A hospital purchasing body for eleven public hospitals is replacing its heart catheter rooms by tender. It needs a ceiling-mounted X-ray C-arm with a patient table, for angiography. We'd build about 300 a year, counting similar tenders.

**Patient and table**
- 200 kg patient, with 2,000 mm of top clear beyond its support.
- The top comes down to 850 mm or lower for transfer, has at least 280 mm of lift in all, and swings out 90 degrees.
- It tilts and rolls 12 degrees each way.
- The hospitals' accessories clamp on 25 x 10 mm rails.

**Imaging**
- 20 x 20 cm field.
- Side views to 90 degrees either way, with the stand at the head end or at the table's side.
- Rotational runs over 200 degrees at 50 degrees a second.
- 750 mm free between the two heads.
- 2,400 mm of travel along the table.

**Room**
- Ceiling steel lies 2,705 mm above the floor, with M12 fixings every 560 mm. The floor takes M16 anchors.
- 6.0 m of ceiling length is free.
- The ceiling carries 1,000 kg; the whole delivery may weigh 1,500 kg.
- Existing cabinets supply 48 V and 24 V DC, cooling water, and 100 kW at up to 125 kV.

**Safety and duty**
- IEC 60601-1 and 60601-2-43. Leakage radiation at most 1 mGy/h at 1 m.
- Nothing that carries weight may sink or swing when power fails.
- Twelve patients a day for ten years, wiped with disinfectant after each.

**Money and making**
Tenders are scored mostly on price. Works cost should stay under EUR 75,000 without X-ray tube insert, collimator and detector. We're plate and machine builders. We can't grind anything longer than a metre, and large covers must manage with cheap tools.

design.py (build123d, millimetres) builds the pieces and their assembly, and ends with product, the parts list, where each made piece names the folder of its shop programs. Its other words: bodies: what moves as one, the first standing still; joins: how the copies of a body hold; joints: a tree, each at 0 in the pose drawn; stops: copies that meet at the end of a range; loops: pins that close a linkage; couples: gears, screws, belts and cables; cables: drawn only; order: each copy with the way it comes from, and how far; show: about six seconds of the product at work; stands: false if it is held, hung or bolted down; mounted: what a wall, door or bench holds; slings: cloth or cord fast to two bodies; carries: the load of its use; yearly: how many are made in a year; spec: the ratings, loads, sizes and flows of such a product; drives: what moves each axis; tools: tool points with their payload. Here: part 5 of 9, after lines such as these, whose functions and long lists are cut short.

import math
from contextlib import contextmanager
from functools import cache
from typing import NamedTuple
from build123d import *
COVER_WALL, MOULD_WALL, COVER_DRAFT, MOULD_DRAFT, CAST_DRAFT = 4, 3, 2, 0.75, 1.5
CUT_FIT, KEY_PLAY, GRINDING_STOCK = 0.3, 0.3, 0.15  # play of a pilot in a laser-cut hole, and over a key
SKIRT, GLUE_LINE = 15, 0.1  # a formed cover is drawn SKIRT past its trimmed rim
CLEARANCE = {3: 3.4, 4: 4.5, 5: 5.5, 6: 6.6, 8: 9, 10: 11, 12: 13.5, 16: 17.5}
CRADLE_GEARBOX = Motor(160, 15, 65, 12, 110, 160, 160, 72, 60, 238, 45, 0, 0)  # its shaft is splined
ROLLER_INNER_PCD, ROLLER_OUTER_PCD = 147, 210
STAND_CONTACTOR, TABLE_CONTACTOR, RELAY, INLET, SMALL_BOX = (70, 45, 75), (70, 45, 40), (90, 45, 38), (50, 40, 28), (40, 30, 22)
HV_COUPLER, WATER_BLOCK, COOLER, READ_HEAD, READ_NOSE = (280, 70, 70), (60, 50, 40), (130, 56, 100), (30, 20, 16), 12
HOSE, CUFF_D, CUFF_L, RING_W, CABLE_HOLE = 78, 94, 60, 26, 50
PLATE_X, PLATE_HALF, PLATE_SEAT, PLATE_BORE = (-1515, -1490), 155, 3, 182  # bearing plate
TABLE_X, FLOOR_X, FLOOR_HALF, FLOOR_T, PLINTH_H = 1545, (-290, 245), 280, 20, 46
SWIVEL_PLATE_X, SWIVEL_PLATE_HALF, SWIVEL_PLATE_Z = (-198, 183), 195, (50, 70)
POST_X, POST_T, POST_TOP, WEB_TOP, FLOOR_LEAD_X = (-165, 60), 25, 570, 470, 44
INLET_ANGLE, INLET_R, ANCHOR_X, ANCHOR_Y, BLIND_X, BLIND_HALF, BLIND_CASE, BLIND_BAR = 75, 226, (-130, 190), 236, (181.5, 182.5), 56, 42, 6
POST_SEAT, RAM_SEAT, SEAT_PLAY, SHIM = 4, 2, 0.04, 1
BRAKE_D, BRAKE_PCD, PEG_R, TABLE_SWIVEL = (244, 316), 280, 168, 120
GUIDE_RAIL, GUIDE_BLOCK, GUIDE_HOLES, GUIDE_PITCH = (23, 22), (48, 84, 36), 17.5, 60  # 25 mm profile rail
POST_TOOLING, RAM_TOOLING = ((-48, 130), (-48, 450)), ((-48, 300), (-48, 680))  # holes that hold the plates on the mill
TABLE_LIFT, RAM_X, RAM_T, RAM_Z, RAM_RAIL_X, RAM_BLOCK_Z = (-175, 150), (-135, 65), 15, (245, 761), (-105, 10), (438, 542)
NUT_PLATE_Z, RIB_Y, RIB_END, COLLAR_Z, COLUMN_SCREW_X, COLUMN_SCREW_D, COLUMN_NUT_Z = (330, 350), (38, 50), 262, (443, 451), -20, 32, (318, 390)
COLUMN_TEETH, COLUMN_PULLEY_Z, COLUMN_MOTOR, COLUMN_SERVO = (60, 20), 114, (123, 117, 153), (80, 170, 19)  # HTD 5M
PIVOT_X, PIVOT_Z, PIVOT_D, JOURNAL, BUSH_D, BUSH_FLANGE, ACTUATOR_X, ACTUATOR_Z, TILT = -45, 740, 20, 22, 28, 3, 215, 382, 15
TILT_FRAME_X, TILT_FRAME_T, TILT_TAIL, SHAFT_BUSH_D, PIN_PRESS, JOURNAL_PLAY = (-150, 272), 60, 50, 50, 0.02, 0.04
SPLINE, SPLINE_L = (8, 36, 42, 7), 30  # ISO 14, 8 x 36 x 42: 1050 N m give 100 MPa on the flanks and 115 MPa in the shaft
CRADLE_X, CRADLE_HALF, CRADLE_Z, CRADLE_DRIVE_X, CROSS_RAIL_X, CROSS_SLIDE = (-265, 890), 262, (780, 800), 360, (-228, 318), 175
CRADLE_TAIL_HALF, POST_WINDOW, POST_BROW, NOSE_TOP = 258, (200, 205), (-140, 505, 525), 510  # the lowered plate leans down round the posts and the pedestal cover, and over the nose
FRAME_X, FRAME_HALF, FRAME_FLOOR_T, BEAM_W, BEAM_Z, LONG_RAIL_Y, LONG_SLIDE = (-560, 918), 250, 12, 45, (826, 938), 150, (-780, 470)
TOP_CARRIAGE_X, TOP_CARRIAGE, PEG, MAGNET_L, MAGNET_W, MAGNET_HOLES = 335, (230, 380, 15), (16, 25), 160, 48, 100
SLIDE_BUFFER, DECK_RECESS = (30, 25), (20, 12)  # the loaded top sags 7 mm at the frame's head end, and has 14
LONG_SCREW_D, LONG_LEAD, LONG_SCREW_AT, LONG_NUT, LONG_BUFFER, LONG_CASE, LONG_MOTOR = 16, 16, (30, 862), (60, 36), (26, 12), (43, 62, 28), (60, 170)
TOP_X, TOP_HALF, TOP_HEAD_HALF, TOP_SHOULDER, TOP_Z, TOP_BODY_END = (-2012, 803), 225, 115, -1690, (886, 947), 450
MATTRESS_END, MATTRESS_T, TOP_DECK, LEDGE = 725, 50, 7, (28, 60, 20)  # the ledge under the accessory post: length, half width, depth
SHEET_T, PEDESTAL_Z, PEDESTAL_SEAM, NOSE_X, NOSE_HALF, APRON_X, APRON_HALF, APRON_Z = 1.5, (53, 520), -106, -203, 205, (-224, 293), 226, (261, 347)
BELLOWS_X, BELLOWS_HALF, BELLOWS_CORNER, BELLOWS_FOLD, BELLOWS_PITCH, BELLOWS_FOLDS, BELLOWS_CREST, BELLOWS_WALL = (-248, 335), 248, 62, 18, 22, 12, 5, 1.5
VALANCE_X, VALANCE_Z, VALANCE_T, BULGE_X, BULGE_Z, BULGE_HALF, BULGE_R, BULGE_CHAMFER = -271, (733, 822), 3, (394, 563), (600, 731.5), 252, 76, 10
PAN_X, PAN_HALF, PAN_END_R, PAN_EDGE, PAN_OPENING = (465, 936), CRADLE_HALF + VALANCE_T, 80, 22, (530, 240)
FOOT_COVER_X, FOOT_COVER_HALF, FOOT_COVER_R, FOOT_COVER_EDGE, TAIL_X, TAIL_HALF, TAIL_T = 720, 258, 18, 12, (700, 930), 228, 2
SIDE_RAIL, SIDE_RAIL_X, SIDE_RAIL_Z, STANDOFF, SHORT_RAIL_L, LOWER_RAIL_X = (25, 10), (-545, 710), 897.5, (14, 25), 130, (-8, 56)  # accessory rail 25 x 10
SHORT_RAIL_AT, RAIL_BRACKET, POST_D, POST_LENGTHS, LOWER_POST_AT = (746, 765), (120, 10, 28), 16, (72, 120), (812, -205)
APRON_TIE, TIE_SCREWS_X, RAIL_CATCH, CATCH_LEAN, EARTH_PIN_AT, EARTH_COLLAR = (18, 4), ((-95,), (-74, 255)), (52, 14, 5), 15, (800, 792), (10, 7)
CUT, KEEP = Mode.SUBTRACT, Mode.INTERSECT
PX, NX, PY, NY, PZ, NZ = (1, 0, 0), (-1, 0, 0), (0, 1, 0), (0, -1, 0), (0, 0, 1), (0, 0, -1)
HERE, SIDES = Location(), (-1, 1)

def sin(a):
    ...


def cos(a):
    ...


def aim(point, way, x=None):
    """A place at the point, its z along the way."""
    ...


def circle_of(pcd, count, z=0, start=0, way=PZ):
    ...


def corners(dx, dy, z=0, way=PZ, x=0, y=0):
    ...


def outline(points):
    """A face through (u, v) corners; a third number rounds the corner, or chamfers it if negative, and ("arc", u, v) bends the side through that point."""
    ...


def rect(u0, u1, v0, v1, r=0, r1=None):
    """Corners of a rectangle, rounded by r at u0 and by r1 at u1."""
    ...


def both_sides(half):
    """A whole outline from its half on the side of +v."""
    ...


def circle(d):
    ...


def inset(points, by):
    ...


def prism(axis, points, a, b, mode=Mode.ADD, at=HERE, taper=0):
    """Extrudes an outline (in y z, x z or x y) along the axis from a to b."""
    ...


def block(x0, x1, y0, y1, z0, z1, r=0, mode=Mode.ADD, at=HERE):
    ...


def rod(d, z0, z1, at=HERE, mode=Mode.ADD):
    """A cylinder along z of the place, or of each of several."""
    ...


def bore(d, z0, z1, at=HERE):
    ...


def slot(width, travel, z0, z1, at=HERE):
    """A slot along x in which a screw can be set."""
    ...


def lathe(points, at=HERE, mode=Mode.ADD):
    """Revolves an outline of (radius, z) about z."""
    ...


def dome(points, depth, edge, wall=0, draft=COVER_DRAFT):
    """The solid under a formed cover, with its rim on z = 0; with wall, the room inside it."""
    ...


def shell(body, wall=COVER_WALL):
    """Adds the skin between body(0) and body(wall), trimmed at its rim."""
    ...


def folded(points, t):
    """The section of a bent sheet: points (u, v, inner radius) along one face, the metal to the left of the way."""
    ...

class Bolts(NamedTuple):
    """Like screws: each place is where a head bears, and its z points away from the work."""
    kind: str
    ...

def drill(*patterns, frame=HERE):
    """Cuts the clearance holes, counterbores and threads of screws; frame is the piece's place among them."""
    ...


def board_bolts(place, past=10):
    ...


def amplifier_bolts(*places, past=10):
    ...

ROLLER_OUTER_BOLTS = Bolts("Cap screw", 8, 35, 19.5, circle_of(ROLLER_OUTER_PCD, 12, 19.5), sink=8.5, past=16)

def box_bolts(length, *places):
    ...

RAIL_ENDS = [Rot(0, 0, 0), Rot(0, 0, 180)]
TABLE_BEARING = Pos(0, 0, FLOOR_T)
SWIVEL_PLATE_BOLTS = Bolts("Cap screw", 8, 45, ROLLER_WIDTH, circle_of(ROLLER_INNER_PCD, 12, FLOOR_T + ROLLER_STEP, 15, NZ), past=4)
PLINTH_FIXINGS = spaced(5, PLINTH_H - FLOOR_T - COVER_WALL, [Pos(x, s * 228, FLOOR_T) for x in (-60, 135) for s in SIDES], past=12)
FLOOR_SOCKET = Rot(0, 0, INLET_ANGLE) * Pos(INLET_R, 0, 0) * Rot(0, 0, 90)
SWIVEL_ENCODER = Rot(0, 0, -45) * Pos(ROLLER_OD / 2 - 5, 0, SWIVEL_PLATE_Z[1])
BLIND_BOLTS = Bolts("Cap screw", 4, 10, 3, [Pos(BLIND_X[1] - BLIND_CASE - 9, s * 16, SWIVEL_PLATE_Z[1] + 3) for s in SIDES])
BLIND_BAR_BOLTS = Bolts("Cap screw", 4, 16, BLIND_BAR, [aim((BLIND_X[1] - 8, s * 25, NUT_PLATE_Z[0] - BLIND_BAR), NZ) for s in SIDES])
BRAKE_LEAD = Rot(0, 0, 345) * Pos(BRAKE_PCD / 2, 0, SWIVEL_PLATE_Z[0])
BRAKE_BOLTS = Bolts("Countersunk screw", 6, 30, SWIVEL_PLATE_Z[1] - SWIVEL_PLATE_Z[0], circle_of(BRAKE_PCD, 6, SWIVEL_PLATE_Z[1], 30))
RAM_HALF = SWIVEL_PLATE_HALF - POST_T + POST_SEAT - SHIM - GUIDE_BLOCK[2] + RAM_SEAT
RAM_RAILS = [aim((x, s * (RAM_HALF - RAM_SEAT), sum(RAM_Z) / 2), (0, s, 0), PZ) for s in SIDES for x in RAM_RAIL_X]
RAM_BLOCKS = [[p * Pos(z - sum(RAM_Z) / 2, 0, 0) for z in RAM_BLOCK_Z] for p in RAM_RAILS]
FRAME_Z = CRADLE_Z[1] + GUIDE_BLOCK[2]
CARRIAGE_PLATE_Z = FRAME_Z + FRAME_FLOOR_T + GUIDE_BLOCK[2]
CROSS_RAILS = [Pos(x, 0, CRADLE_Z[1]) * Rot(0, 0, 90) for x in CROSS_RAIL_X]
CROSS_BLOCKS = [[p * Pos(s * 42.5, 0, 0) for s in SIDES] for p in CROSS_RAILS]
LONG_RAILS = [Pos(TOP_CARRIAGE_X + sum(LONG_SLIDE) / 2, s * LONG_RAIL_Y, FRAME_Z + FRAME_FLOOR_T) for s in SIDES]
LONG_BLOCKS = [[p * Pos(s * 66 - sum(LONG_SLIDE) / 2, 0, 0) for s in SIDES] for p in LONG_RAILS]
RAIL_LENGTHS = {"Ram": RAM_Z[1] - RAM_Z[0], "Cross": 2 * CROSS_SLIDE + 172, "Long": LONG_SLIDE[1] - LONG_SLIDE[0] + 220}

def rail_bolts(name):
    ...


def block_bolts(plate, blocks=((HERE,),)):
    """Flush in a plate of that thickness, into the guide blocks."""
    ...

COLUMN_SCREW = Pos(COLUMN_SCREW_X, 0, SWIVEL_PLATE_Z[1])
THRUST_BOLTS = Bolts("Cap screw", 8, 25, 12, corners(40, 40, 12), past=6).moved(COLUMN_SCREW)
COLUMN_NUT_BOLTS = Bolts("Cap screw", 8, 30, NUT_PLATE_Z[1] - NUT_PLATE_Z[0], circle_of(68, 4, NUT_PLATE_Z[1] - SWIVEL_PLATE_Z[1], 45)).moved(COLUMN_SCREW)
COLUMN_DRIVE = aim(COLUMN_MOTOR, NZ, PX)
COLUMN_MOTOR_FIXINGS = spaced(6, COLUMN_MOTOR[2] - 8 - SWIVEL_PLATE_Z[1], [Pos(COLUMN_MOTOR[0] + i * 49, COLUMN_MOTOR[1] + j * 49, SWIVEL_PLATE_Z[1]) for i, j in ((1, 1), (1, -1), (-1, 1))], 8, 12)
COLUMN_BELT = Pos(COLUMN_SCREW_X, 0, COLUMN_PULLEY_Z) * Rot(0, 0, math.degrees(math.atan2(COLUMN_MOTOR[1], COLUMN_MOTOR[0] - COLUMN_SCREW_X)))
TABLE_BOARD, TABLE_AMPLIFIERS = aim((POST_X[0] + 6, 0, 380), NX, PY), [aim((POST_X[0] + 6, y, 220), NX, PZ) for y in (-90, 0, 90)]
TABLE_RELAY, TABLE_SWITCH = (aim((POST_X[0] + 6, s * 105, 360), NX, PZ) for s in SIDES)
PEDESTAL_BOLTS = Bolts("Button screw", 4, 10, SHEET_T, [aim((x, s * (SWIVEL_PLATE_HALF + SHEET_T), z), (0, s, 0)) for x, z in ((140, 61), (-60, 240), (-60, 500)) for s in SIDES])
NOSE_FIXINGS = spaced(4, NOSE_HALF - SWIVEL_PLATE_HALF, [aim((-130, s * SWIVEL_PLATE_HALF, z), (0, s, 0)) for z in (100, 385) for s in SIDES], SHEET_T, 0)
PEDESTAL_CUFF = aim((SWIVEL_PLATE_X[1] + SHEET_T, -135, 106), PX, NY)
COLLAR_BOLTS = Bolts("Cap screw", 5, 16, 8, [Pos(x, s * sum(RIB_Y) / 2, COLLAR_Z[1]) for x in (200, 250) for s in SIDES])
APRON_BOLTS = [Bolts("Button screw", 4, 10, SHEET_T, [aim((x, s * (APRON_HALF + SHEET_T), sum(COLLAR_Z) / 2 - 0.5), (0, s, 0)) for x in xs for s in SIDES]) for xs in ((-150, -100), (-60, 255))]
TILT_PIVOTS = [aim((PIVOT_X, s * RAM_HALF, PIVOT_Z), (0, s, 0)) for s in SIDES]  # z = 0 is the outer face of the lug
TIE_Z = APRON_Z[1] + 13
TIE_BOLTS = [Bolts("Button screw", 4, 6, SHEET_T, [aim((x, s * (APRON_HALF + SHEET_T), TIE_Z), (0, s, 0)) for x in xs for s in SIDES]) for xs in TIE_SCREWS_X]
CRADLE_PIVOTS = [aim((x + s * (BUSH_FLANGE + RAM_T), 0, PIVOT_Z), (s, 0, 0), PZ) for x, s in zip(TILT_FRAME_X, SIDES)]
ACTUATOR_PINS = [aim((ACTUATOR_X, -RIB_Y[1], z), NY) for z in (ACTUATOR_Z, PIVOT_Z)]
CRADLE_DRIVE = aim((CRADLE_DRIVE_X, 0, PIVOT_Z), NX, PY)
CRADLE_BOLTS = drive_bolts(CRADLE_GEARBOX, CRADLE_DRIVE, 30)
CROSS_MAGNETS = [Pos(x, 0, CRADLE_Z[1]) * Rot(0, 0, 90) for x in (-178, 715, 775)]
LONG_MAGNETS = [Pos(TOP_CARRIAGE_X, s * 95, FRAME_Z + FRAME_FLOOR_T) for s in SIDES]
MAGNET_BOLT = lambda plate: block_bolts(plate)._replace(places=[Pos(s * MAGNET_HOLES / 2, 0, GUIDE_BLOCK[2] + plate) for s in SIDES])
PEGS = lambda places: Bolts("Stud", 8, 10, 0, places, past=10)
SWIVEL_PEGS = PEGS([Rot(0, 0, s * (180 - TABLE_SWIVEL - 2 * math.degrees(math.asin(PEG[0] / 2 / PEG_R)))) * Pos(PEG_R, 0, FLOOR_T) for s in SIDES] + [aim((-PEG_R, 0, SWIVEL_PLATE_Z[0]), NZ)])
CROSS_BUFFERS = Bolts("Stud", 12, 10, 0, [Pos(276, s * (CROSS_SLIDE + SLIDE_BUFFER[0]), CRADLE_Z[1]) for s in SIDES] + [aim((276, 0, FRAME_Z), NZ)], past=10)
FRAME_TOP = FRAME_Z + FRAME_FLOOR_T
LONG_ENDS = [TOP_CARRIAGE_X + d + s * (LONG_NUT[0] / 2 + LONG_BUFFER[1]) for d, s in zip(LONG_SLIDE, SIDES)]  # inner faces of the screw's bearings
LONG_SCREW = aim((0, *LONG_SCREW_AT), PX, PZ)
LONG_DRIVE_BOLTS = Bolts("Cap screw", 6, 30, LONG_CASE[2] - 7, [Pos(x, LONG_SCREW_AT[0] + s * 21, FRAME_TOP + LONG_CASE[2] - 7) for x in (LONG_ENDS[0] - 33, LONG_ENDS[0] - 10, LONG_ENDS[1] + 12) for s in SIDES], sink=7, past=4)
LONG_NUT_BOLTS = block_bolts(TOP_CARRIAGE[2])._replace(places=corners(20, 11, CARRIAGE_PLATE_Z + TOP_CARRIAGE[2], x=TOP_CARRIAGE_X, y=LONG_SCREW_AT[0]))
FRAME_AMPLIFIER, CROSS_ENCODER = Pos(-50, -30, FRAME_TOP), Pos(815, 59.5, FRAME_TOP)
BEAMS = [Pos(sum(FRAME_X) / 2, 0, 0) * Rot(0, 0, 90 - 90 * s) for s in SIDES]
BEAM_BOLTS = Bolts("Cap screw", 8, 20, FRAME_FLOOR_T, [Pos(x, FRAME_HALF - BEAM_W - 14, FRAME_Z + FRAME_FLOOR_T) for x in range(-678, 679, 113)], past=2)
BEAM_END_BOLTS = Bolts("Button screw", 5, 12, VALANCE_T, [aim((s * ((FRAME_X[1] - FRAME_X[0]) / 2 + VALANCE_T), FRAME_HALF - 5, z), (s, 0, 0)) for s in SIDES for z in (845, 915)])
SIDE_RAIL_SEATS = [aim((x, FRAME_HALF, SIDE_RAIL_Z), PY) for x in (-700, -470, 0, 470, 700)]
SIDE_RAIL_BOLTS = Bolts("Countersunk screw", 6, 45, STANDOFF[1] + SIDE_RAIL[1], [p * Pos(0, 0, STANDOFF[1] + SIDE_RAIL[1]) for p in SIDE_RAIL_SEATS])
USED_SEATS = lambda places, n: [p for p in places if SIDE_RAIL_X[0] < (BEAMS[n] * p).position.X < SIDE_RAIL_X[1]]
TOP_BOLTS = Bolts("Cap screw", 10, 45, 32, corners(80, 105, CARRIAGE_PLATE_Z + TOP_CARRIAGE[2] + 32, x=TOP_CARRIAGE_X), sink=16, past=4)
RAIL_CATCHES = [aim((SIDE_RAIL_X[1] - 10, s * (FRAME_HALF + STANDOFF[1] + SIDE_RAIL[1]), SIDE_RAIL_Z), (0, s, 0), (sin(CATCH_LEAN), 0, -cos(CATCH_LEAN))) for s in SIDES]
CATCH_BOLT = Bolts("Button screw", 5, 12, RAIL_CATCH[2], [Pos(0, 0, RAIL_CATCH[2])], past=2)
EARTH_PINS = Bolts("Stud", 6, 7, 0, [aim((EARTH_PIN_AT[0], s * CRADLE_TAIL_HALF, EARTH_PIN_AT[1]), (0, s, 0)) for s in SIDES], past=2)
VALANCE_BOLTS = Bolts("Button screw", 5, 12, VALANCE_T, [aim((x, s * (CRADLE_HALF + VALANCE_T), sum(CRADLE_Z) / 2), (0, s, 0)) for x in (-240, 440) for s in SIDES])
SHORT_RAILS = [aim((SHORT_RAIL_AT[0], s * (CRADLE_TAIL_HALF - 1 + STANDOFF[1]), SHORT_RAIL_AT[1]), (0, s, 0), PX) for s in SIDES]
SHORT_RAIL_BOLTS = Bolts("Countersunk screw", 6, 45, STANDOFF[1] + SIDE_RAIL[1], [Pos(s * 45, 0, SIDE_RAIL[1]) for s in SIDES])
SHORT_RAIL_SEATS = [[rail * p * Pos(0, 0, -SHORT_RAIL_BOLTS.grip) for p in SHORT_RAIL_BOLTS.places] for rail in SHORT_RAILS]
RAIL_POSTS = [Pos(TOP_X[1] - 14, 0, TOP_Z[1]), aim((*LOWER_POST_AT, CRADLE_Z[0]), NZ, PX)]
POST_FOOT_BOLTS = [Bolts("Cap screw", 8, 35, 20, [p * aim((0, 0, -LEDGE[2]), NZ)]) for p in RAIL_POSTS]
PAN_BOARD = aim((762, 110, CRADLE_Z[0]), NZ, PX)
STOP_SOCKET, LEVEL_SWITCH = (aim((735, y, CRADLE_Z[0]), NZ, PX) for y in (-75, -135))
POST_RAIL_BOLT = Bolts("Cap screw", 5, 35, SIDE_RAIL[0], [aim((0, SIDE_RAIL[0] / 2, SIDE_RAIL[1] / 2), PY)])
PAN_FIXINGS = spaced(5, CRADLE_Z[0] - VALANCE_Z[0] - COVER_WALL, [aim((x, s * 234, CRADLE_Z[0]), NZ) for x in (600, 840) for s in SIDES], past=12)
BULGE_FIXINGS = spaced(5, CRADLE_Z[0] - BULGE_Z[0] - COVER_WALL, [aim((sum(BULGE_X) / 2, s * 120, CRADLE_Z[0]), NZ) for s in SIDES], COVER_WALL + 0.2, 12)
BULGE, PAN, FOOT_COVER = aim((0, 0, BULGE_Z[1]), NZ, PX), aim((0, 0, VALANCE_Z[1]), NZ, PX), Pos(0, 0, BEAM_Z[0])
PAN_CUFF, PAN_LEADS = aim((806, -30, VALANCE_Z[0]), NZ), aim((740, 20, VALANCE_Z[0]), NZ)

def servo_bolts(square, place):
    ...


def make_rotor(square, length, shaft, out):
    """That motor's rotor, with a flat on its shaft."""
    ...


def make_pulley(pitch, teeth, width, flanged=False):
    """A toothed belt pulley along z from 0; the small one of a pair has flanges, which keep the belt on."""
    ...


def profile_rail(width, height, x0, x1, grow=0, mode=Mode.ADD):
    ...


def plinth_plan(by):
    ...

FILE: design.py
def make_floor_plate():
    with BuildPart() as part:
        prism("z", plinth_plan(12), 0, FLOOR_T)
        bore(PLATE_BORE, 0, FLOOR_T)
        block(-INLET[0] / 2 - 16, INLET[0] / 2 + 16, -INLET[1] / 2 - 4, INLET[1] / 2 + 4, 0, FLOOR_T, 6, CUT, FLOOR_SOCKET)
        block(0, INLET_R, -10, 10, 0, FLOOR_T, mode=CUT, at=Rot(0, 0, INLET_ANGLE))  # the feed runs from the inlet to the axis
        bore(CLEARANCE[16], 0, FLOOR_T, [Pos(x, s * ANCHOR_Y) for x in ANCHOR_X for s in SIDES])  # M16 floor anchors, clear of the pedestal
        drill(ROLLER_OUTER_BOLTS.moved(TABLE_BEARING), PLINTH_FIXINGS[0], PEGS(SWIVEL_PEGS.places[:2]))
    return part.part


@cache
def plinth_body(wall):
    return dome(plinth_plan(0), PLINTH_H - 2, 24, wall, 8)


def plinth_opening():
    return circle(2 * PEG_R + PEG[0] + 6)


def plinth_half(side):
    """Slides off sideways, and bares the anchors and the inlet."""
    with BuildPart() as part:
        shell(plinth_body)
        split(bisect_by=Plane((0, side * 0.3, 0), z_dir=(0, side, 0)))
        prism("z", plinth_opening(), 0, 60, CUT)
        drill(PLINTH_FIXINGS[1], frame=Pos(0, 0, 2))
    return part.part


def make_near_plinth():
    return plinth_half(-1)


def make_far_plinth():
    return plinth_half(1)


def make_swivel_plate():
    with BuildPart() as part:
        prism("z", rect(*SWIVEL_PLATE_X, -SWIVEL_PLATE_HALF, SWIVEL_PLATE_HALF, 32, 6), *SWIVEL_PLATE_Z)
        bore(16, 0, 80, circle_of(ROLLER_OUTER_PCD, 12))  # the driver reaches the bearing's screws
        bore(24, 0, 80, Pos(FLOOR_LEAD_X, 0, 0))
        bore(12, 0, 30, BRAKE_LEAD)
        bore(READ_NOSE + 1, -30, 0, SWIVEL_ENCODER)
        drill(box_bolts(READ_HEAD[0], SWIVEL_ENCODER), BLIND_BOLTS)
        drill(SWIVEL_PLATE_BOLTS, THRUST_BOLTS, COLUMN_MOTOR_FIXINGS[0], PEDESTAL_BOLTS, BRAKE_BOLTS, PEGS(SWIVEL_PEGS.places[2:]))
    return part.part


def make_swivel_brake():
    """A ring round the bearing; its poles grip the floor plate with 500 N m."""
    with BuildPart() as part:
        lathe(rect(BRAKE_D[0] / 2, BRAKE_D[1] / 2, FLOOR_T, SWIVEL_PLATE_Z[0]))
        drill(BRAKE_BOLTS)
    return part.part


def block_seats():
    """Each flares at the top, where the blocks enter."""
    half, z0 = (GUIDE_BLOCK[0] + SEAT_PLAY) / 2, RAM_BLOCK_Z[0] - 58
    edge = lambda x, s: [(x + s * half, z0, 9), (x + s * half, POST_TOP - 6), (x + s * (half + 1.2), POST_TOP + 2), (x + s * (half + 1.2), POST_TOP + 20, 9)]
    return [edge(x, 1) + edge(x, -1)[::-1] for x in RAM_RAIL_X]


def rail_seats():
    half = (GUIDE_RAIL[0] + SEAT_PLAY) / 2
    return [rect(x - half, x + half, RAM_Z[0] - 15, RAM_Z[1] + 22, 9) for x in RAM_RAIL_X]


def column_post(side):
    with BuildPart() as part:
        prism("y", [(POST_X[0], SWIVEL_PLATE_Z[1]), (POST_X[1], SWIVEL_PLATE_Z[1]), (POST_X[1], POST_TOP, 10), (POST_BROW[0], POST_TOP, 8), (POST_BROW[0], POST_BROW[2], 10), (POST_X[0], POST_BROW[1], 10)], side * (SWIVEL_PLATE_HALF - POST_T), side * SWIVEL_PLATE_HALF)
        for seat in block_seats():
            prism("y", seat, 0, side * (SWIVEL_PLATE_HALF - POST_T + POST_SEAT), CUT)
        bore(CLEARANCE[6], 0, SWIVEL_PLATE_HALF, [aim((x, 0, z), (0, side, 0)) for x, z in POST_TOOLING])
        drill(block_bolts(POST_T - POST_SEAT + SHIM, RAM_BLOCKS), PEDESTAL_BOLTS, NOSE_FIXINGS[0])
    return part.part


def make_guide_shim():
    """Fills the gap between a pair of blocks and their post; its thickness is chosen to the gap as measured"""
    z0, z1 = (z - sum(RAM_Z) / 2 for z in RAM_BLOCK_Z)
    with BuildPart() as part:
        block(z0 - GUIDE_BLOCK[1] / 2, z1 + GUIDE_BLOCK[1] / 2, 1 - GUIDE_BLOCK[0] / 2, GUIDE_BLOCK[0] / 2 - 1, GUIDE_BLOCK[2], GUIDE_BLOCK[2] + SHIM, 2)
        bore(CLEARANCE[6], 0, 50, [p for z in (z0, z1) for p in corners(GUIDE_HOLES, GUIDE_HOLES, x=z)])
    return part.part


def make_near_post():
    return column_post(-1)


def make_far_post():
    return column_post(1)


def make_post_web():
    half = SWIVEL_PLATE_HALF - POST_T
    with BuildPart() as part:
        prism("x", rect(-half, half, SWIVEL_PLATE_Z[1], WEB_TOP), POST_X[0] + 6, POST_X[0] + 18)
        prism("x", rect(-120, 120, 82, 128, 20), POST_X[0], POST_X[0] + 20, CUT)  # cable way
        drill(board_bolts(TABLE_BOARD)[0], amplifier_bolts(*TABLE_AMPLIFIERS), box_bolts(RELAY[0], TABLE_RELAY), box_bolts(TABLE_CONTACTOR[0], TABLE_SWITCH))
    return part.part


def guide_rail(name):
    with BuildPart() as part:
        profile_rail(*GUIDE_RAIL, -RAIL_LENGTHS[name] / 2, RAIL_LENGTHS[name] / 2)
        drill(rail_bolts(name))
    return part.part


def ram_side(side):
    (x0, x1), (z0, z1), y = RAM_X, RAM_Z, side * RAM_HALF
    with BuildPart() as part:
        prism("y", [(x0, z0), (x1, z0), (x1, z1 - 50, 20), (x1 - 32, z1 + 7, 8), (x0, z1 + 7, 10)], y - side * RAM_T, y)
        for seat in rail_seats():
            prism("y", seat, y - side * RAM_SEAT, y, CUT)
        bore(BUSH_D, -RAM_T, 0, TILT_PIVOTS[side > 0])
        bore(CLEARANCE[6], 0, RAM_HALF, [aim((x, 0, z), (0, side, 0)) for x, z in RAM_TOOLING])
        drill(rail_bolts("Ram").moved(*RAM_RAILS[side + 1:side + 3]))
    return part.part


def make_near_ram_side():
    return ram_side(-1)


def make_far_ram_side():
    return ram_side(1)


def make_ram_floor():
    half = RAM_HALF - RAM_T
    with BuildPart() as part:
        prism("z", both_sides([(RAM_X[0], half), (RAM_X[1], half), (RAM_X[1], RIB_Y[1] + 2, 8), (RIB_END, RIB_Y[1] + 2, 4)]), *NUT_PLATE_Z)
        bore(51, 0, 400, COLUMN_SCREW)
        drill(COLUMN_NUT_BOLTS, BLIND_BAR_BOLTS)
    return part.part


def make_ram_wall():
    half = RAM_HALF - RAM_T
    with BuildPart() as part:
        prism("x", rect(-half, half, NUT_PLATE_Z[1], 610), RAM_X[1] - 6 - RAM_T, RAM_X[1] - 6)
    return part.part


def make_ram_rib():
    x, z, t = RAM_X[1] - 6, NUT_PLATE_Z[1], RIB_Y[1] - RIB_Y[0]
    with BuildPart() as part:
        prism("y", [(x, z), (RIB_END, z), (RIB_END, COLLAR_Z[0], 4), (172, COLLAR_Z[0], 4), (x, 590)], -t / 2, t / 2)
        bore(PIVOT_D, -10, 10, aim((ACTUATOR_X, 0, ACTUATOR_Z), PY))
        drill(COLLAR_BOLTS, frame=Pos(0, sum(RIB_Y) / 2, 0))
    return part.part


def make_thrust_bearing():
    with BuildPart() as part:
        block(-50, 50, -50, 50, 0, 12, 8)
        rod(64, 0, 40)
        bore(25.06, 4, 40)
        bore(44.2, 14, 30)
        drill(THRUST_BOLTS, frame=COLUMN_SCREW)
    return part.part


def make_column_brake():
    """Round the thrust bearing; without current it grips the screw's pulley, so the table stays up without its belt: 18 N m against the 3.7 that the load gives"""
    with BuildPart() as part:
        lathe(rect(32, 48, THRUST_BOLTS.grip, COLUMN_PULLEY_Z - SWIVEL_PLATE_Z[1] - 0.2))
    return part.part


def make_column_screw():
    """With its pulley, and the collar at its top that stops the nut."""
    z, top = COLUMN_PULLEY_Z - SWIVEL_PLATE_Z[1], COLUMN_NUT_Z[1] + TABLE_LIFT[1] - SWIVEL_PLATE_Z[1]
    with BuildPart() as part:
        rod(25, 4.1, z)
        rod(44, 14.05, 29.95)
        rod(COLUMN_SCREW_D, z, top)
        rod(44, top, top + 8)
        add(Pos(0, 0, z) * make_pulley(5, COLUMN_TEETH[0], 26))
    return part.part


def make_column_nut():
    with BuildPart() as part:
        rod(84, COLUMN_NUT_Z[0], NUT_PLATE_Z[0])
        rod(50, *COLUMN_NUT_Z)
        bore(COLUMN_SCREW_D + 0.06, *COLUMN_NUT_Z)
        drill(COLUMN_NUT_BOLTS, frame=Pos(COLUMN_SCREW_X, 0, 0))
    return part.part


def make_column_rotor():
    """With its pulley."""
    with BuildPart() as part:
        add(make_rotor(*COLUMN_SERVO, 39))
        add(Pos(0, 0, COLUMN_MOTOR[2] - COLUMN_PULLEY_Z - 26) * make_pulley(5, COLUMN_TEETH[1], 26, True))
    return part.part


def make_column_motor_plate():
    with BuildPart() as part:
        prism("z", [(-57, -60, 4), (60, -60, 4), (60, 60, 4), (-22, 60, 4), (-57, 25, 4)], 0, 8)
        bore(0.6 * COLUMN_SERVO[0] + CUT_FIT, 0, 8)
        drill(servo_bolts(COLUMN_SERVO[0], COLUMN_DRIVE), frame=COLUMN_DRIVE)
        for seat in COLUMN_MOTOR_FIXINGS[1].places:  # the belt is tensioned here
            slot(CLEARANCE[6], 4, 0, 8, Pos((COLUMN_DRIVE.inverse() * seat).position) * Rot(0, 0, -COLUMN_BELT.orientation.Z))
    return part.part


def wrap(x0, x1, half, r, z0, z1):
    """A sheet bent to a U round the column, open at x0."""
    s = math.copysign(1, x1 - x0)
    prism("z", folded([(x0, s * half), (x1, s * half, r), (x1, -s * half, r), (x0, -s * half)], SHEET_T), z0, z1)


def make_pedestal_cover():
    with BuildPart() as part:
        wrap(PEDESTAL_SEAM - 8, SWIVEL_PLATE_X[1], SWIVEL_PLATE_HALF, 3, *PEDESTAL_Z)
        block(170, 200, -RIB_Y[1] - 4, RIB_Y[1] + 4, NUT_PLATE_Z[0] + TABLE_LIFT[0] - 3, 600, mode=CUT)  # the ram's arm runs in this slot, which a blind shuts under it
        bore(CABLE_HOLE, -5, 5, PEDESTAL_CUFF)
        drill(PEDESTAL_BOLTS)
    return part.part


def make_blind_case():
    """Holds the sprung roller of the blind"""
    x, z = BLIND_X[1], SWIVEL_PLATE_Z[1]
    with BuildPart() as part:
        block(x - BLIND_CASE, x, -BLIND_HALF - 4, BLIND_HALF + 4, z, z + BLIND_CASE)
        block(x - BLIND_CASE - 16, x - 5, -24, 24, z, z + BLIND_BOLTS.grip, 3)
        drill(BLIND_BOLTS)
    return part.part


def make_blind():
    """Runs close behind the pedestal's slot, and shuts it at every height."""
    with BuildPart() as part:
        block(*BLIND_X, -BLIND_HALF, BLIND_HALF, SWIVEL_PLATE_Z[1] + BLIND_CASE, NUT_PLATE_Z[0] - BLIND_BAR)
    return part.part


def make_blind_bar():
    with BuildPart() as part:
        block(BLIND_X[1] - 16, BLIND_X[1], -BLIND_HALF, BLIND_HALF, NUT_PLATE_Z[0] - BLIND_BAR, NUT_PLATE_Z[0])
        drill(BLIND_BAR_BOLTS)
    return part.part


def make_pedestal_nose():
    with BuildPart() as part:
        wrap(PEDESTAL_SEAM, NOSE_X, NOSE_HALF, 40, PEDESTAL_Z[0], NOSE_TOP)
        drill(NOSE_FIXINGS[1])
    return part.part


def collar_opening():
    return rect(NOSE_X - 5, SWIVEL_PLATE_X[1] + 5, -NOSE_HALF - 5, NOSE_HALF + 5, 44, 8)


def make_bellows_collar():
    with BuildPart() as part:
        prism("z", rect(*APRON_X, -APRON_HALF, APRON_HALF, 56, 8), *COLLAR_Z)
        prism("z", collar_opening(), *COLLAR_Z, CUT)
        block(170, 255, -RIB_Y[0], RIB_Y[0], *COLLAR_Z, 4, CUT)
        bore(30, *COLLAR_Z, Pos(240, -110, 0))
        drill(COLLAR_BOLTS, *APRON_BOLTS)
    return part.part


def make_front_apron():
    with BuildPart() as part:
        wrap(-85, APRON_X[0], APRON_HALF, 56, APRON_Z[0], COLLAR_Z[1])
        fillet([e for e in part.edges().filter_by(Axis.Y).group_by(Axis.Z)[0] if e.center().X > -90], 20)
        drill(APRON_BOLTS[0], TIE_BOLTS[0])
    return part.part


def make_rear_apron():
    with BuildPart() as part:
        wrap(-84, APRON_X[1], APRON_HALF, 3, APRON_Z[1], COLLAR_Z[1])
        drill(APRON_BOLTS[1], TIE_BOLTS[1])
    return part.part


def make_apron_tie():
    """Lies behind the lower edge of the rear apron, and joins it to the front one."""
    (width, t), x0, x1 = APRON_TIE, TIE_SCREWS_X[0][0], TIE_SCREWS_X[1][-1]
    with BuildPart() as part:
        prism("y", rect(x0 - 9, x1 + 9, TIE_Z - width / 2, TIE_Z + width / 2, 3), APRON_HALF - t, APRON_HALF)
        drill(*TIE_BOLTS)
    return part.part

@cache
def bellows_body(side, wall):
    """The folds' section, carried half way round a rounded rectangle."""
    z0, z1, crest = COLLAR_Z[1], CRADLE_Z[0], BELLOWS_CORNER
    root, first = crest - BELLOWS_FOLD, z0 + 14
    folds = [(r, first + k * BELLOWS_PITCH + z) for k in range(BELLOWS_FOLDS) for r, z in ((root, 0), (crest, (BELLOWS_PITCH - BELLOWS_CREST) / 2), (crest, (BELLOWS_PITCH + BELLOWS_CREST) / 2))]
    section = (inset([(-20, z0), (root, z0), *folds, (root, first + BELLOWS_FOLDS * BELLOWS_PITCH), (root, z1), (-20, z1)], wall) & outline(rect(0, 100, 0, 900))).faces()[0]
    x, y, middle = (BELLOWS_X[1] - BELLOWS_X[0]) / 2 - crest, BELLOWS_HALF - crest, Pos(sum(BELLOWS_X) / 2, 0, 0) * Rot(0, 0, 90 - 90 * side)
    with BuildPart() as part:
        block(-x, x, 0, y, z0 + wall, z1 - wall, at=middle)
        for k, (px, py, length) in enumerate(((x, y, y), (-x, y, 2 * x), (-x, 0, y))):
            at = middle * Pos(px, py, 0) * Rot(0, 0, 90 * k)
            prism("y", section, 0, -length, at=at)
            if py:
                revolve((at * Plane.XZ.location) * section, Axis(at.position, PZ), 90)
    return part.part


def bellows_half(side):
    with BuildPart() as part:
        add(bellows_body(side, 0))
        add(bellows_body(side, BELLOWS_WALL), mode=CUT)
        prism("z", rect(NOSE_X - 6, 275, -NOSE_HALF - 6, NOSE_HALF + 6, 42, 20), COLLAR_Z[1], COLLAR_Z[1] + 2, CUT)
        block(-195, 296, -POST_WINDOW[1] - 2, POST_WINDOW[1] + 2, CRADLE_Z[0] - 2, CRADLE_Z[0], 30, CUT)
        bore(CRADLE_GEARBOX.shaft + 15, 0, 400, aim((0, 0, PIVOT_Z + 3), PX))  # the cradle's shaft passes here
    return part.part


def make_near_bellows():
    with BuildPart() as part:
        add(bellows_half(1).mirror(Plane.XZ))
    return part.part


def make_far_bellows():
    return bellows_half(1)


# ======== Tilt, cradle and slides ========
def spline(grow=0):
    """The section of the cradle's splined shaft and of its hub."""
    count, root, tip, width = SPLINE
    at = lambda r, a: (r * cos(a), r * sin(a))
    flank = lambda d: math.degrees(math.asin((width / 2 + grow) / (d / 2 + grow)))
    a, b, step = root / 2 + grow, tip / 2 + grow, 360 / count
    return [p for k in range(count) for m in [(k + 0.5) * step] for p in (at(a, m - flank(root)), at(b, m - flank(tip)), ("arc", *at(b, m)), at(b, m + flank(tip)), at(a, m + flank(root)), ("arc", *at(a, m + step / 2)))]


def make_tilt_frame():
    (x0, x1), half = TILT_FRAME_X, RAM_HALF - RAM_T - BUSH_FLANGE
    z0, z1 = PIVOT_Z - TILT_FRAME_T / 2, PIVOT_Z + TILT_FRAME_T / 2
    with BuildPart() as part:
        prism("z", both_sides([(x0, half, 20), (20, half, 30), (150, TILT_TAIL, 30), (x1, TILT_TAIL, 6)]), z0, z1)
        prism("z", both_sides([(x0 + 28, half - 28, 15), (10, half - 28, 15), (140, 22, 30), (ACTUATOR_X + 26, 22, 1.5)]), z0, z1, CUT)
        bore(PIVOT_D, -60, 0, [*TILT_PIVOTS, CRADLE_PIVOTS[0]])
        bore(PIVOT_D, -2 * TILT_TAIL, 0, ACTUATOR_PINS[1])
        prism("x", spline(), x1 - 40, x1, CUT, Pos(0, 0, PIVOT_Z))
    return part.part


def make_bush(d, outer):
    """A flanged bronze bush that fills a lug from z = 0 down; pressed in, its bore closes by 0.035."""
    with BuildPart() as part:
        lathe([(d / 2 + 0.03, 0), (outer / 2 + PIN_PRESS, 0), (outer / 2 + PIN_PRESS, -RAM_T), (outer / 2 + 4, -RAM_T), (outer / 2 + 4, -RAM_T - BUSH_FLANGE + 0.05), (d / 2 + 0.03, -RAM_T - BUSH_FLANGE + 0.05)])
    return part.part


def pin_steps(length, journal):
    """(diameter, from, to) along a pin's shank: the journal that turns in a bush, and the end that is pressed in."""
    press = PIVOT_D + 2 * PIN_PRESS
    return [(JOURNAL - JOURNAL_PLAY, 0.1, -journal), (press, -journal, -length)] if journal else [(press, 0.1, -length)]


def headed_pin(steps, stock):
    """stock is left on the shank for grinding; the finished pin has a thread to draw it by."""
    shank = [(d / 2 + stock, z) for d, *ends in steps for z in ends]
    r, end = shank.pop()
    with BuildPart() as part:
        lathe([(0, 4), (14, 4), (15, 3), (15, 0.1), *shank, (r, end + 1 + stock), (r - stock - 1, end), (0, end)])
        if not stock:
            drill(Bolts("Stud", 8, 10, 0, [Pos(0, 0, 4)]))
    return part.part


PIVOT_STEPS, ACTUATOR_STEPS = pin_steps(RAM_T + BUSH_FLANGE + 27, RAM_T + BUSH_FLANGE), pin_steps(2 * RIB_Y[1], 0)


def make_pivot_pin(stock=0):
    return headed_pin(PIVOT_STEPS, stock)


def make_actuator_pin(stock=0):
    return headed_pin(ACTUATOR_STEPS, stock)


def make_tilt_actuator():
    """Lower eye on the origin; screw housing, gear case and braked motor."""
    with BuildPart() as part:
        rod(48, -RIB_Y[0] + 0.2, RIB_Y[0] - 0.2, aim((0, 0, 0), PY))
        rod(60, 18, 228)
        block(-26, 26, 0, 100, 80, 116, 10)
        rod(52, 116, 218, Pos(0, 72, 0))
        bore(30.1, 28, 228)
        bore(PIVOT_D + 0.1, -50, 50, aim((0, 0, 0), PY))
    return part.part


def make_tilt_rod():
    """Upper eye on the origin."""
    with BuildPart() as part:
        rod(42, -21.8, 21.8, aim((0, 0, 0), PY))
        rod(30, -258, -12)
        bore(PIVOT_D + 0.1, -50, 50, aim((0, 0, 0), PY))
    return part.part


def make_cradle_plate():
    x, wide = POST_WINDOW
    with BuildPart() as part:
        prism("z", both_sides([(CRADLE_X[0], CRADLE_HALF, 6), (PAN_X[0] - 10, CRADLE_HALF, 6), (PAN_X[0] - 2, CRADLE_TAIL_HALF, 6), (CRADLE_X[1], CRADLE_TAIL_HALF, 6)]), *CRADLE_Z)
        prism("z", both_sides([(TILT_FRAME_X[0] - BUSH_FLANGE, wide, 12), (x, wide, 25), (x + 45, 160, 25), (TILT_FRAME_X[1] + BUSH_FLANGE, 160, 15)]), *CRADLE_Z, CUT)
        prism("z", both_sides([(CRADLE_DRIVE_X - RAM_T, CRADLE_GEARBOX.flange / 2 + 4, 1), (510, CRADLE_GEARBOX.flange / 2 + 4, 10), (510, 225, 25), (680, 225, 25)]), *CRADLE_Z, CUT)
        drill(rail_bolts("Cross").moved(*CROSS_RAILS), CROSS_BUFFERS._replace(places=CROSS_BUFFERS.places[:2]), box_bolts(SMALL_BOX[0], STOP_SOCKET, LEVEL_SWITCH))
        drill(VALANCE_BOLTS, EARTH_PINS, PAN_FIXINGS[0], BULGE_FIXINGS[0], POST_FOOT_BOLTS[1], board_bolts(PAN_BOARD, 16)[0])
    return part.part


def cradle_lug(d):
    """z = 0 is its outer face, and x points up."""
    top = CRADLE_Z[0] - PIVOT_Z
    with BuildPart() as part:
        prism("z", [(top, -70), (top, 70), (-d / 2 - 20, d / 2 + 16, 26), (-d / 2 - 20, -d / 2 - 16, 26)], -RAM_T, 0)
        bore(d, -RAM_T, 0)
    return part.part


def make_cradle_front_lug():
    return cradle_lug(BUSH_D)


def make_cradle_rear_lug():
    return cradle_lug(SHAFT_BUSH_D)


def make_cradle_motor_plate():
    half = CRADLE_GEARBOX.flange / 2 + 2
    with BuildPart() as part:
        block(-half, half, -half, half, 0, RAM_T, 6)
        bore(CRADLE_GEARBOX.pilot + CUT_FIT, 0, RAM_T)
        drill(CRADLE_BOLTS, frame=CRADLE_DRIVE)
    return part.part


def make_cradle_shaft():
    """The gearbox's output shaft: a journal for the rear bush, and a spline that is tight in the tilt frame."""
    d, shoulder = CRADLE_GEARBOX.shaft, CRADLE_DRIVE_X - TILT_FRAME_X[1]
    with BuildPart() as part:
        rod(d - 0.02, -39.9, shoulder)
        rod(d + 9.8, -29.95, -20.05)
        prism("z", spline(0.01), shoulder, shoulder + SPLINE_L)
        lathe([(SPLINE[1] / 2 - 1, shoulder + SPLINE_L), (d, shoulder + SPLINE_L), (d, shoulder + SPLINE_L - 10)], mode=CUT)  # lead-in
    return part.part


def make_stop_peg():
    with BuildPart() as part:
        rod(8, -10, 0)
        lathe([(0, 0), (PEG[0] / 2, 0), (PEG[0] / 2, PEG[1] - 0.5), (PEG[0] / 2 - 0.5, PEG[1]), (0, PEG[1])])
    return part.part


def make_slide_buffer():
    d, height = SLIDE_BUFFER
    with BuildPart() as part:
        rod(CROSS_BUFFERS.d, -CROSS_BUFFERS.length, 0)
        lathe([(0, 0), (d / 2, 0), (d / 2, height, -1.5), (0, height)])
    return part.part


def make_long_drive():
    """Gear case with the screw's fixed bearing; the motor is folded back beside the screw, and hangs in a window of the frame's floor"""
    x, (length, half, height), (square, reach) = LONG_ENDS[0], LONG_CASE, LONG_MOTOR
    top = FRAME_TOP + height
    with BuildPart() as part:
        block(x - length, x, -half, half, FRAME_TOP, top)
        prism("x", rect(-half, square - half, top - square, top, 6), x - length, x + reach)
        bore(LONG_SCREW_D + 0.06, x - 34, x, LONG_SCREW)
        bore(LONG_SCREW_D + 6.2, x - 25, x - 15, LONG_SCREW)
        drill(LONG_DRIVE_BOLTS)
    return part.part


def make_long_bearing():
    x, y = LONG_ENDS[1], LONG_SCREW_AT[0]
    with BuildPart() as part:
        block(x, x + 24, y - 30, y + 30, FRAME_TOP, FRAME_TOP + LONG_CASE[2], 3)
        bore(LONG_SCREW_D + 0.06, x, x + 24, LONG_SCREW)
        drill(LONG_DRIVE_BOLTS)
    return part.part


def make_long_screw():
    with BuildPart() as part:
        rod(LONG_SCREW_D, LONG_ENDS[0] - 33, LONG_ENDS[1] + 20)
        rod(LONG_SCREW_D + 6, LONG_ENDS[0] - 24.95, LONG_ENDS[0] - 15.05)
    return part.part


def make_long_nut():
    (length, width), x, y = LONG_NUT, TOP_CARRIAGE_X, LONG_SCREW_AT[0]
    with BuildPart() as part:
        block(x - length / 2, x + length / 2, y - width / 2, y + width / 2, FRAME_TOP + 1, CARRIAGE_PLATE_Z)
        bore(LONG_SCREW_D + 0.06, x - length, x + length, LONG_SCREW)
        drill(LONG_NUT_BOLTS)
    return part.part


def make_long_buffer():
    with BuildPart() as part:
        lathe(rect(LONG_SCREW_D / 2 + 0.5, LONG_BUFFER[0] / 2, 0, LONG_BUFFER[1]))
    return part.part


def make_magnet_brake():
    with BuildPart() as part:
        block(-MAGNET_L / 2, MAGNET_L / 2, -MAGNET_W / 2, MAGNET_W / 2, 0, GUIDE_BLOCK[2], 3)
        drill(MAGNET_BOLT(15))
    return part.part


def make_frame_floor():
    z0, z1, half = FRAME_Z, FRAME_Z + FRAME_FLOOR_T, FRAME_HALF - BEAM_W - 0.5
    with BuildPart() as part:
        block(*FRAME_X, -half, half, z0, z1)
        block(LONG_ENDS[0] - LONG_CASE[0] - 4, LONG_ENDS[0] + LONG_MOTOR[1] + 20, -LONG_CASE[1] - 3, LONG_MOTOR[0] - LONG_CASE[1] + 3, z0, z1, 6, CUT)
        block(50, 230, -62, 30, z0, z1, 25, CUT)
        bore(READ_NOSE + 1, -FRAME_FLOOR_T, 0, CROSS_ENCODER)
        drill(block_bolts(FRAME_FLOOR_T, CROSS_BLOCKS), rail_bolts("Long").moved(*LONG_RAILS), BEAM_BOLTS.moved(*BEAMS), MAGNET_BOLT(FRAME_FLOOR_T).moved(*CROSS_MAGNETS))
        drill(CROSS_BUFFERS._replace(places=CROSS_BUFFERS.places[2:]), LONG_DRIVE_BOLTS, amplifier_bolts(FRAME_AMPLIFIER), box_bolts(READ_HEAD[0], CROSS_ENCODER))
    return part.part


def beam_section():
    """The beam's top is stepped down under the tabletop's edge."""
    y1, (z0, z1) = FRAME_HALF, BEAM_Z
    y0, lip, step = y1 - BEAM_W, y1 - DECK_RECESS[0], z1 - DECK_RECESS[1]
    outside = [(y0 - 26, z0, 1), (y1, z0, 4), (y1, 872), (y1 - 2, 874), (y1, 876), (y1, z1, 8), (lip, z1, 3), (lip, step, 2), (y0, step, 3), (y0, FRAME_Z), (y0 - 26, FRAME_Z, 1)]
    return outside, [(y0 + 5, z0 + 8, 4), (y1 - 10, z0 + 8, 4), (y1 - 10, z1 - 5, 2), (lip + 5, z1 - 5, 2), (lip + 5, step - 5, 4), (y0 + 5, step - 5, 3)]


def make_frame_beam():
    half = (FRAME_X[1] - FRAME_X[0]) / 2
    with BuildPart() as part:
        prism("x", beam_section()[0], -half, half)
        prism("x", beam_section()[1], -half, half, CUT)
        drill(BEAM_BOLTS, BEAM_END_BOLTS, SIDE_RAIL_BOLTS)
    return part.part


def make_frame_end():
    """The top slides through its notch."""
    (z0, z1), y, x = BEAM_Z, FRAME_HALF, (FRAME_X[1] - FRAME_X[0]) / 2
    with BuildPart() as part:
        lip, step = y - DECK_RECESS[0], z1 - DECK_RECESS[1]
        half = [(y, z0, 4), (y, z1, 8), (lip, z1, 3), (lip, step, 2), (y - BEAM_W, step, 3), (y - BEAM_W, TOP_Z[0] - DECK_RECESS[1] - 2, 8)]
        prism("x", half + [(-u, v, r) for u, v, r in half[::-1]], x, x + VALANCE_T)
        drill(BEAM_END_BOLTS.moved(*RAIL_ENDS))
    return part.part


def make_top_carriage():
    (length, width, t), x = TOP_CARRIAGE, TOP_CARRIAGE_X
    with BuildPart() as part:
        block(x - length / 2, x + length / 2, -width / 2, width / 2, CARRIAGE_PLATE_Z, CARRIAGE_PLATE_Z + t, 8)
        drill(block_bolts(t, LONG_BLOCKS), TOP_BOLTS, MAGNET_BOLT(t).moved(*LONG_MAGNETS), LONG_NUT_BOLTS)
    return part.part


def top_plan(end, by=0):
    head, half = TOP_HEAD_HALF - by, TOP_HALF - by
    return both_sides([(TOP_X[0], head, 60), (TOP_SHOULDER, head, 60), (TOP_SHOULDER + 110, half, 60), (end, half, 25)])


def make_tabletop():
    """A thin deck on a keel that deepens toward the frame."""
    (z0, z1), deck = TOP_Z, TOP_DECK
    keel = lambda x, half, z: Plane.YZ.offset(x) * outline([(-half, z1 - 1), (-half, z1 - deck - 2), (-half + 35, z, 10), (half - 35, z, 10), (half, z1 - deck - 2), (half, z1 - 1)])
    with BuildPart() as part:
        loft([keel(TOP_X[0] + 12, 88, 920), keel(TOP_SHOULDER, 112, 913), keel(TOP_SHOULDER + 120, 198, 909), keel(FRAME_X[0] - 20, 198, z0), keel(TOP_BODY_END, 198, z0)], ruled=True)
        prism("z", top_plan(TOP_X[1]), z1 - deck, z1)
        block(TOP_CARRIAGE_X - TOP_CARRIAGE[0] / 2 - 2, TOP_BODY_END, -200, 200, 0, CARRIAGE_PLATE_Z + TOP_CARRIAGE[2], mode=CUT)
        block(TOP_X[1] - LEDGE[0], TOP_X[1], -LEDGE[1], LEDGE[1], z1 - LEDGE[2], z1 - 1, 6)
        drill(TOP_BOLTS, POST_FOOT_BOLTS[0])
    return part.part


def make_mattress():
    with BuildPart() as part:
        prism("z", top_plan(MATTRESS_END, 2), 0, MATTRESS_T, taper=3)
        fillet(part.faces().sort_by(Axis.Z)[-1].edges(), 14)
    return part.part


def make_head_valance():
    """Arches over the bellows."""
    x0, x1, (z0, z1) = VALANCE_X, PAN_X[0], VALANCE_Z
    with BuildPart() as part:
        prism("y", [(x0, z1, 3), (x0, z0 + 25, 25), (-215, z0 - 8, 35), (-150, 795, 45), (285, 795, 70), (350, z0, 25), (x1 - 0.5, z0), (x1 - 0.5, z1)], CRADLE_HALF, CRADLE_HALF + VALANCE_T)
        drill(VALANCE_BOLTS)
    return part.part


def trough(x0, x1, half, depth, corners_r, wall):
    """Adds a drafted block with its two lower corners rounded across the table, and gives the edges round its sides; z = 0 is the rim, and z runs down."""
    def section(u0, u1, r0=0, r1=0):
        up, down = (h * sin(COVER_DRAFT) / cos(COVER_DRAFT) for h in (SKIRT, depth - wall))
        u0, u1 = u0 + wall, u1 - wall
        return [(u0 - up, -SKIRT), (u1 + up, -SKIRT), (u1 - down, depth - wall, r1 and r1 - wall), (u0 + down, depth - wall, r0 and r0 - wall)]
    prism("y", section(x0, x1, *corners_r), -half - 5, half + 5)
    prism("x", section(-half, half), x0 - 5, x1 + 5, KEEP)
    return [e for f in faces() if abs(f.normal_at().Y) > 0.9 for e in f.edges() if e.center().Z > 1 - SKIRT]


@cache
def pan_body(wall):
    """Formed as a whole tub, and parted where it meets the head valances."""
    with BuildPart() as part:
        fillet(trough(PAN_X[0] - 60, PAN_X[1], PAN_HALF, VALANCE_Z[1] - VALANCE_Z[0], (40, PAN_END_R), wall), PAN_EDGE - wall)
    return part.part


def pan_opening():
    """The cradle's gearbox hangs through it."""
    return rect(PAN_X[0] - 20, PAN_OPENING[0], -PAN_OPENING[1], PAN_OPENING[1], 10)


def make_foot_pan():
    within = lambda places: [PAN.inverse() * p for p in places]
    with BuildPart() as part:
        shell(pan_body)
        split(bisect_by=Plane.YZ.offset(PAN_X[0]))
        prism("z", pan_opening(), 0, 100, CUT)
        for d, places in ((CABLE_HOLE, [PAN_CUFF]), (22, [PAN_LEADS]), (POST_D + 4, RAIL_POSTS[1:]), (EARTH_COLLAR[0] + 3, EARTH_PINS.places), (STANDOFF[0] + 2, sum(SHORT_RAIL_SEATS, []))):
            bore(d, -10, 60, within(places))
        drill(PAN_FIXINGS[1], frame=PAN)
    return part.part


def make_rail_bracket():
    """Welded under the cradle plate's edge; a short rail stands off from it through the pan."""
    length, t, height = RAIL_BRACKET
    with BuildPart() as part:
        prism("y", rect(SHORT_RAIL_AT[0] - length / 2, SHORT_RAIL_AT[0] + length / 2, CRADLE_Z[0] - height, CRADLE_Z[0]), CRADLE_TAIL_HALF - 1 - t, CRADLE_TAIL_HALF - 1)
        drill(SHORT_RAIL_BOLTS.moved(SHORT_RAILS[1]))
    return part.part


@cache
def foot_cover_body(wall):
    return dome(rect(FOOT_COVER_X - 40, PAN_X[1], -FOOT_COVER_HALF, FOOT_COVER_HALF, FOOT_COVER_R), BEAM_Z[1] - BEAM_Z[0] + COVER_WALL, FOOT_COVER_EDGE, wall)


def foot_cover_ways():
    """Outline and depth from the top of the ways for the tabletop's tail and its ledge."""
    return [(rect(FOOT_COVER_X - 25, PAN_X[1] + 25, -TAIL_HALF - 4, TAIL_HALF + 4, 11), 6), (rect(PAN_X[1] - 40, PAN_X[1] + 25, -LEDGE[1] - 6, LEDGE[1] + 6, 11), 27)]


def make_foot_cover():
    """Wraps the frame's foot end above the pan, and is bonded on the beams' lips; the frame slides across on the seam between the two."""
    top = BEAM_Z[1] - BEAM_Z[0] + COVER_WALL
    with BuildPart() as part:
        shell(foot_cover_body)
        split(bisect_by=Plane.YZ.offset(FOOT_COVER_X))
        for points, depth in foot_cover_ways():
            prism("z", points, top - depth, top, CUT)
    return part.part


def make_top_tail():
    """Bonded under the tabletop's end, it shuts the frame from above."""
    (length, half, _), z = LEDGE, TOP_Z[1] - TOP_DECK
    with BuildPart() as part:
        block(*TAIL_X, -TAIL_HALF, TAIL_HALF, z - TAIL_T, z, 8)
        block(TOP_X[1] - length - 1, TOP_X[1] + 1, -half - 1, half + 1, z - TAIL_T, z, 6, CUT)
    return part.part


@cache
def bulge_body(wall):
    """A half-round belly under the cradle's gearbox."""
    with BuildPart() as part:
        chamfer(trough(*BULGE_X, BULGE_HALF, BULGE_Z[1] - BULGE_Z[0], (BULGE_R, BULGE_R), wall), BULGE_CHAMFER - 0.586 * wall)
    return part.part


def bulge_notches():
    return [(rect(BULGE_X[0] - 12, BULGE_X[0] + 24, -88, 88), 80)]


def make_drive_bulge():
    with BuildPart() as part:
        shell(bulge_body)
        for points, depth in bulge_notches():
            prism("z", points, 0, depth, CUT)
        drill(BULGE_FIXINGS[1], frame=BULGE)
    return part.part


# ======== Accessory rails and controls ========
def accessory_rail(x0, x1):
    """25 x 10 accessory rail; z = 0 is its back."""
    prism("x", rect(-SIDE_RAIL[0] / 2, SIDE_RAIL[0] / 2, 0, SIDE_RAIL[1], 1), x0, x1)


def make_side_rail():
    with BuildPart() as part:
        accessory_rail(*SIDE_RAIL_X)
        drill(SIDE_RAIL_BOLTS._replace(places=[Pos((BEAMS[1] * p).position.X, 0, SIDE_RAIL[1]) for p in USED_SEATS(SIDE_RAIL_SEATS, 1)]))
        drill(CATCH_BOLT.moved(Pos(RAIL_CATCHES[1].position.X, 0, SIDE_RAIL[1])))
    return part.part


def make_rail_catch():
    """Keeps what is clamped to a side rail from sliding off its foot end."""
    length, width, t = RAIL_CATCH
    with BuildPart() as part:
        block(-10, length - 10, -width / 2, width / 2, 0, t, 4)
        drill(CATCH_BOLT)
    return part.part


def make_earth_pin():
    with BuildPart() as part:
        rod(EARTH_PINS.d, -EARTH_PINS.length, 0)
        rod(EARTH_COLLAR[0], 0, EARTH_COLLAR[1])
        lathe([(0, 0), (14, 0), (14, 2), (6, 2), (6, 6), (3, 6), (3, 21, -0.6), (0, 21)], Pos(0, 0, EARTH_COLLAR[1]))
    return part.part


def make_short_rail():
    with BuildPart() as part:
        accessory_rail(-SHORT_RAIL_L / 2, SHORT_RAIL_L / 2)
        drill(SHORT_RAIL_BOLTS, POST_RAIL_BOLT)
    return part.part


def make_lower_rail():
    with BuildPart() as part:
        accessory_rail(*LOWER_RAIL_X)
        drill(POST_RAIL_BOLT)
    return part.part


def make_rail_standoff():
    with BuildPart() as part:
        lathe(rect(CLEARANCE[6] / 2, STANDOFF[0] / 2, 0, STANDOFF[1]))
    return part.part
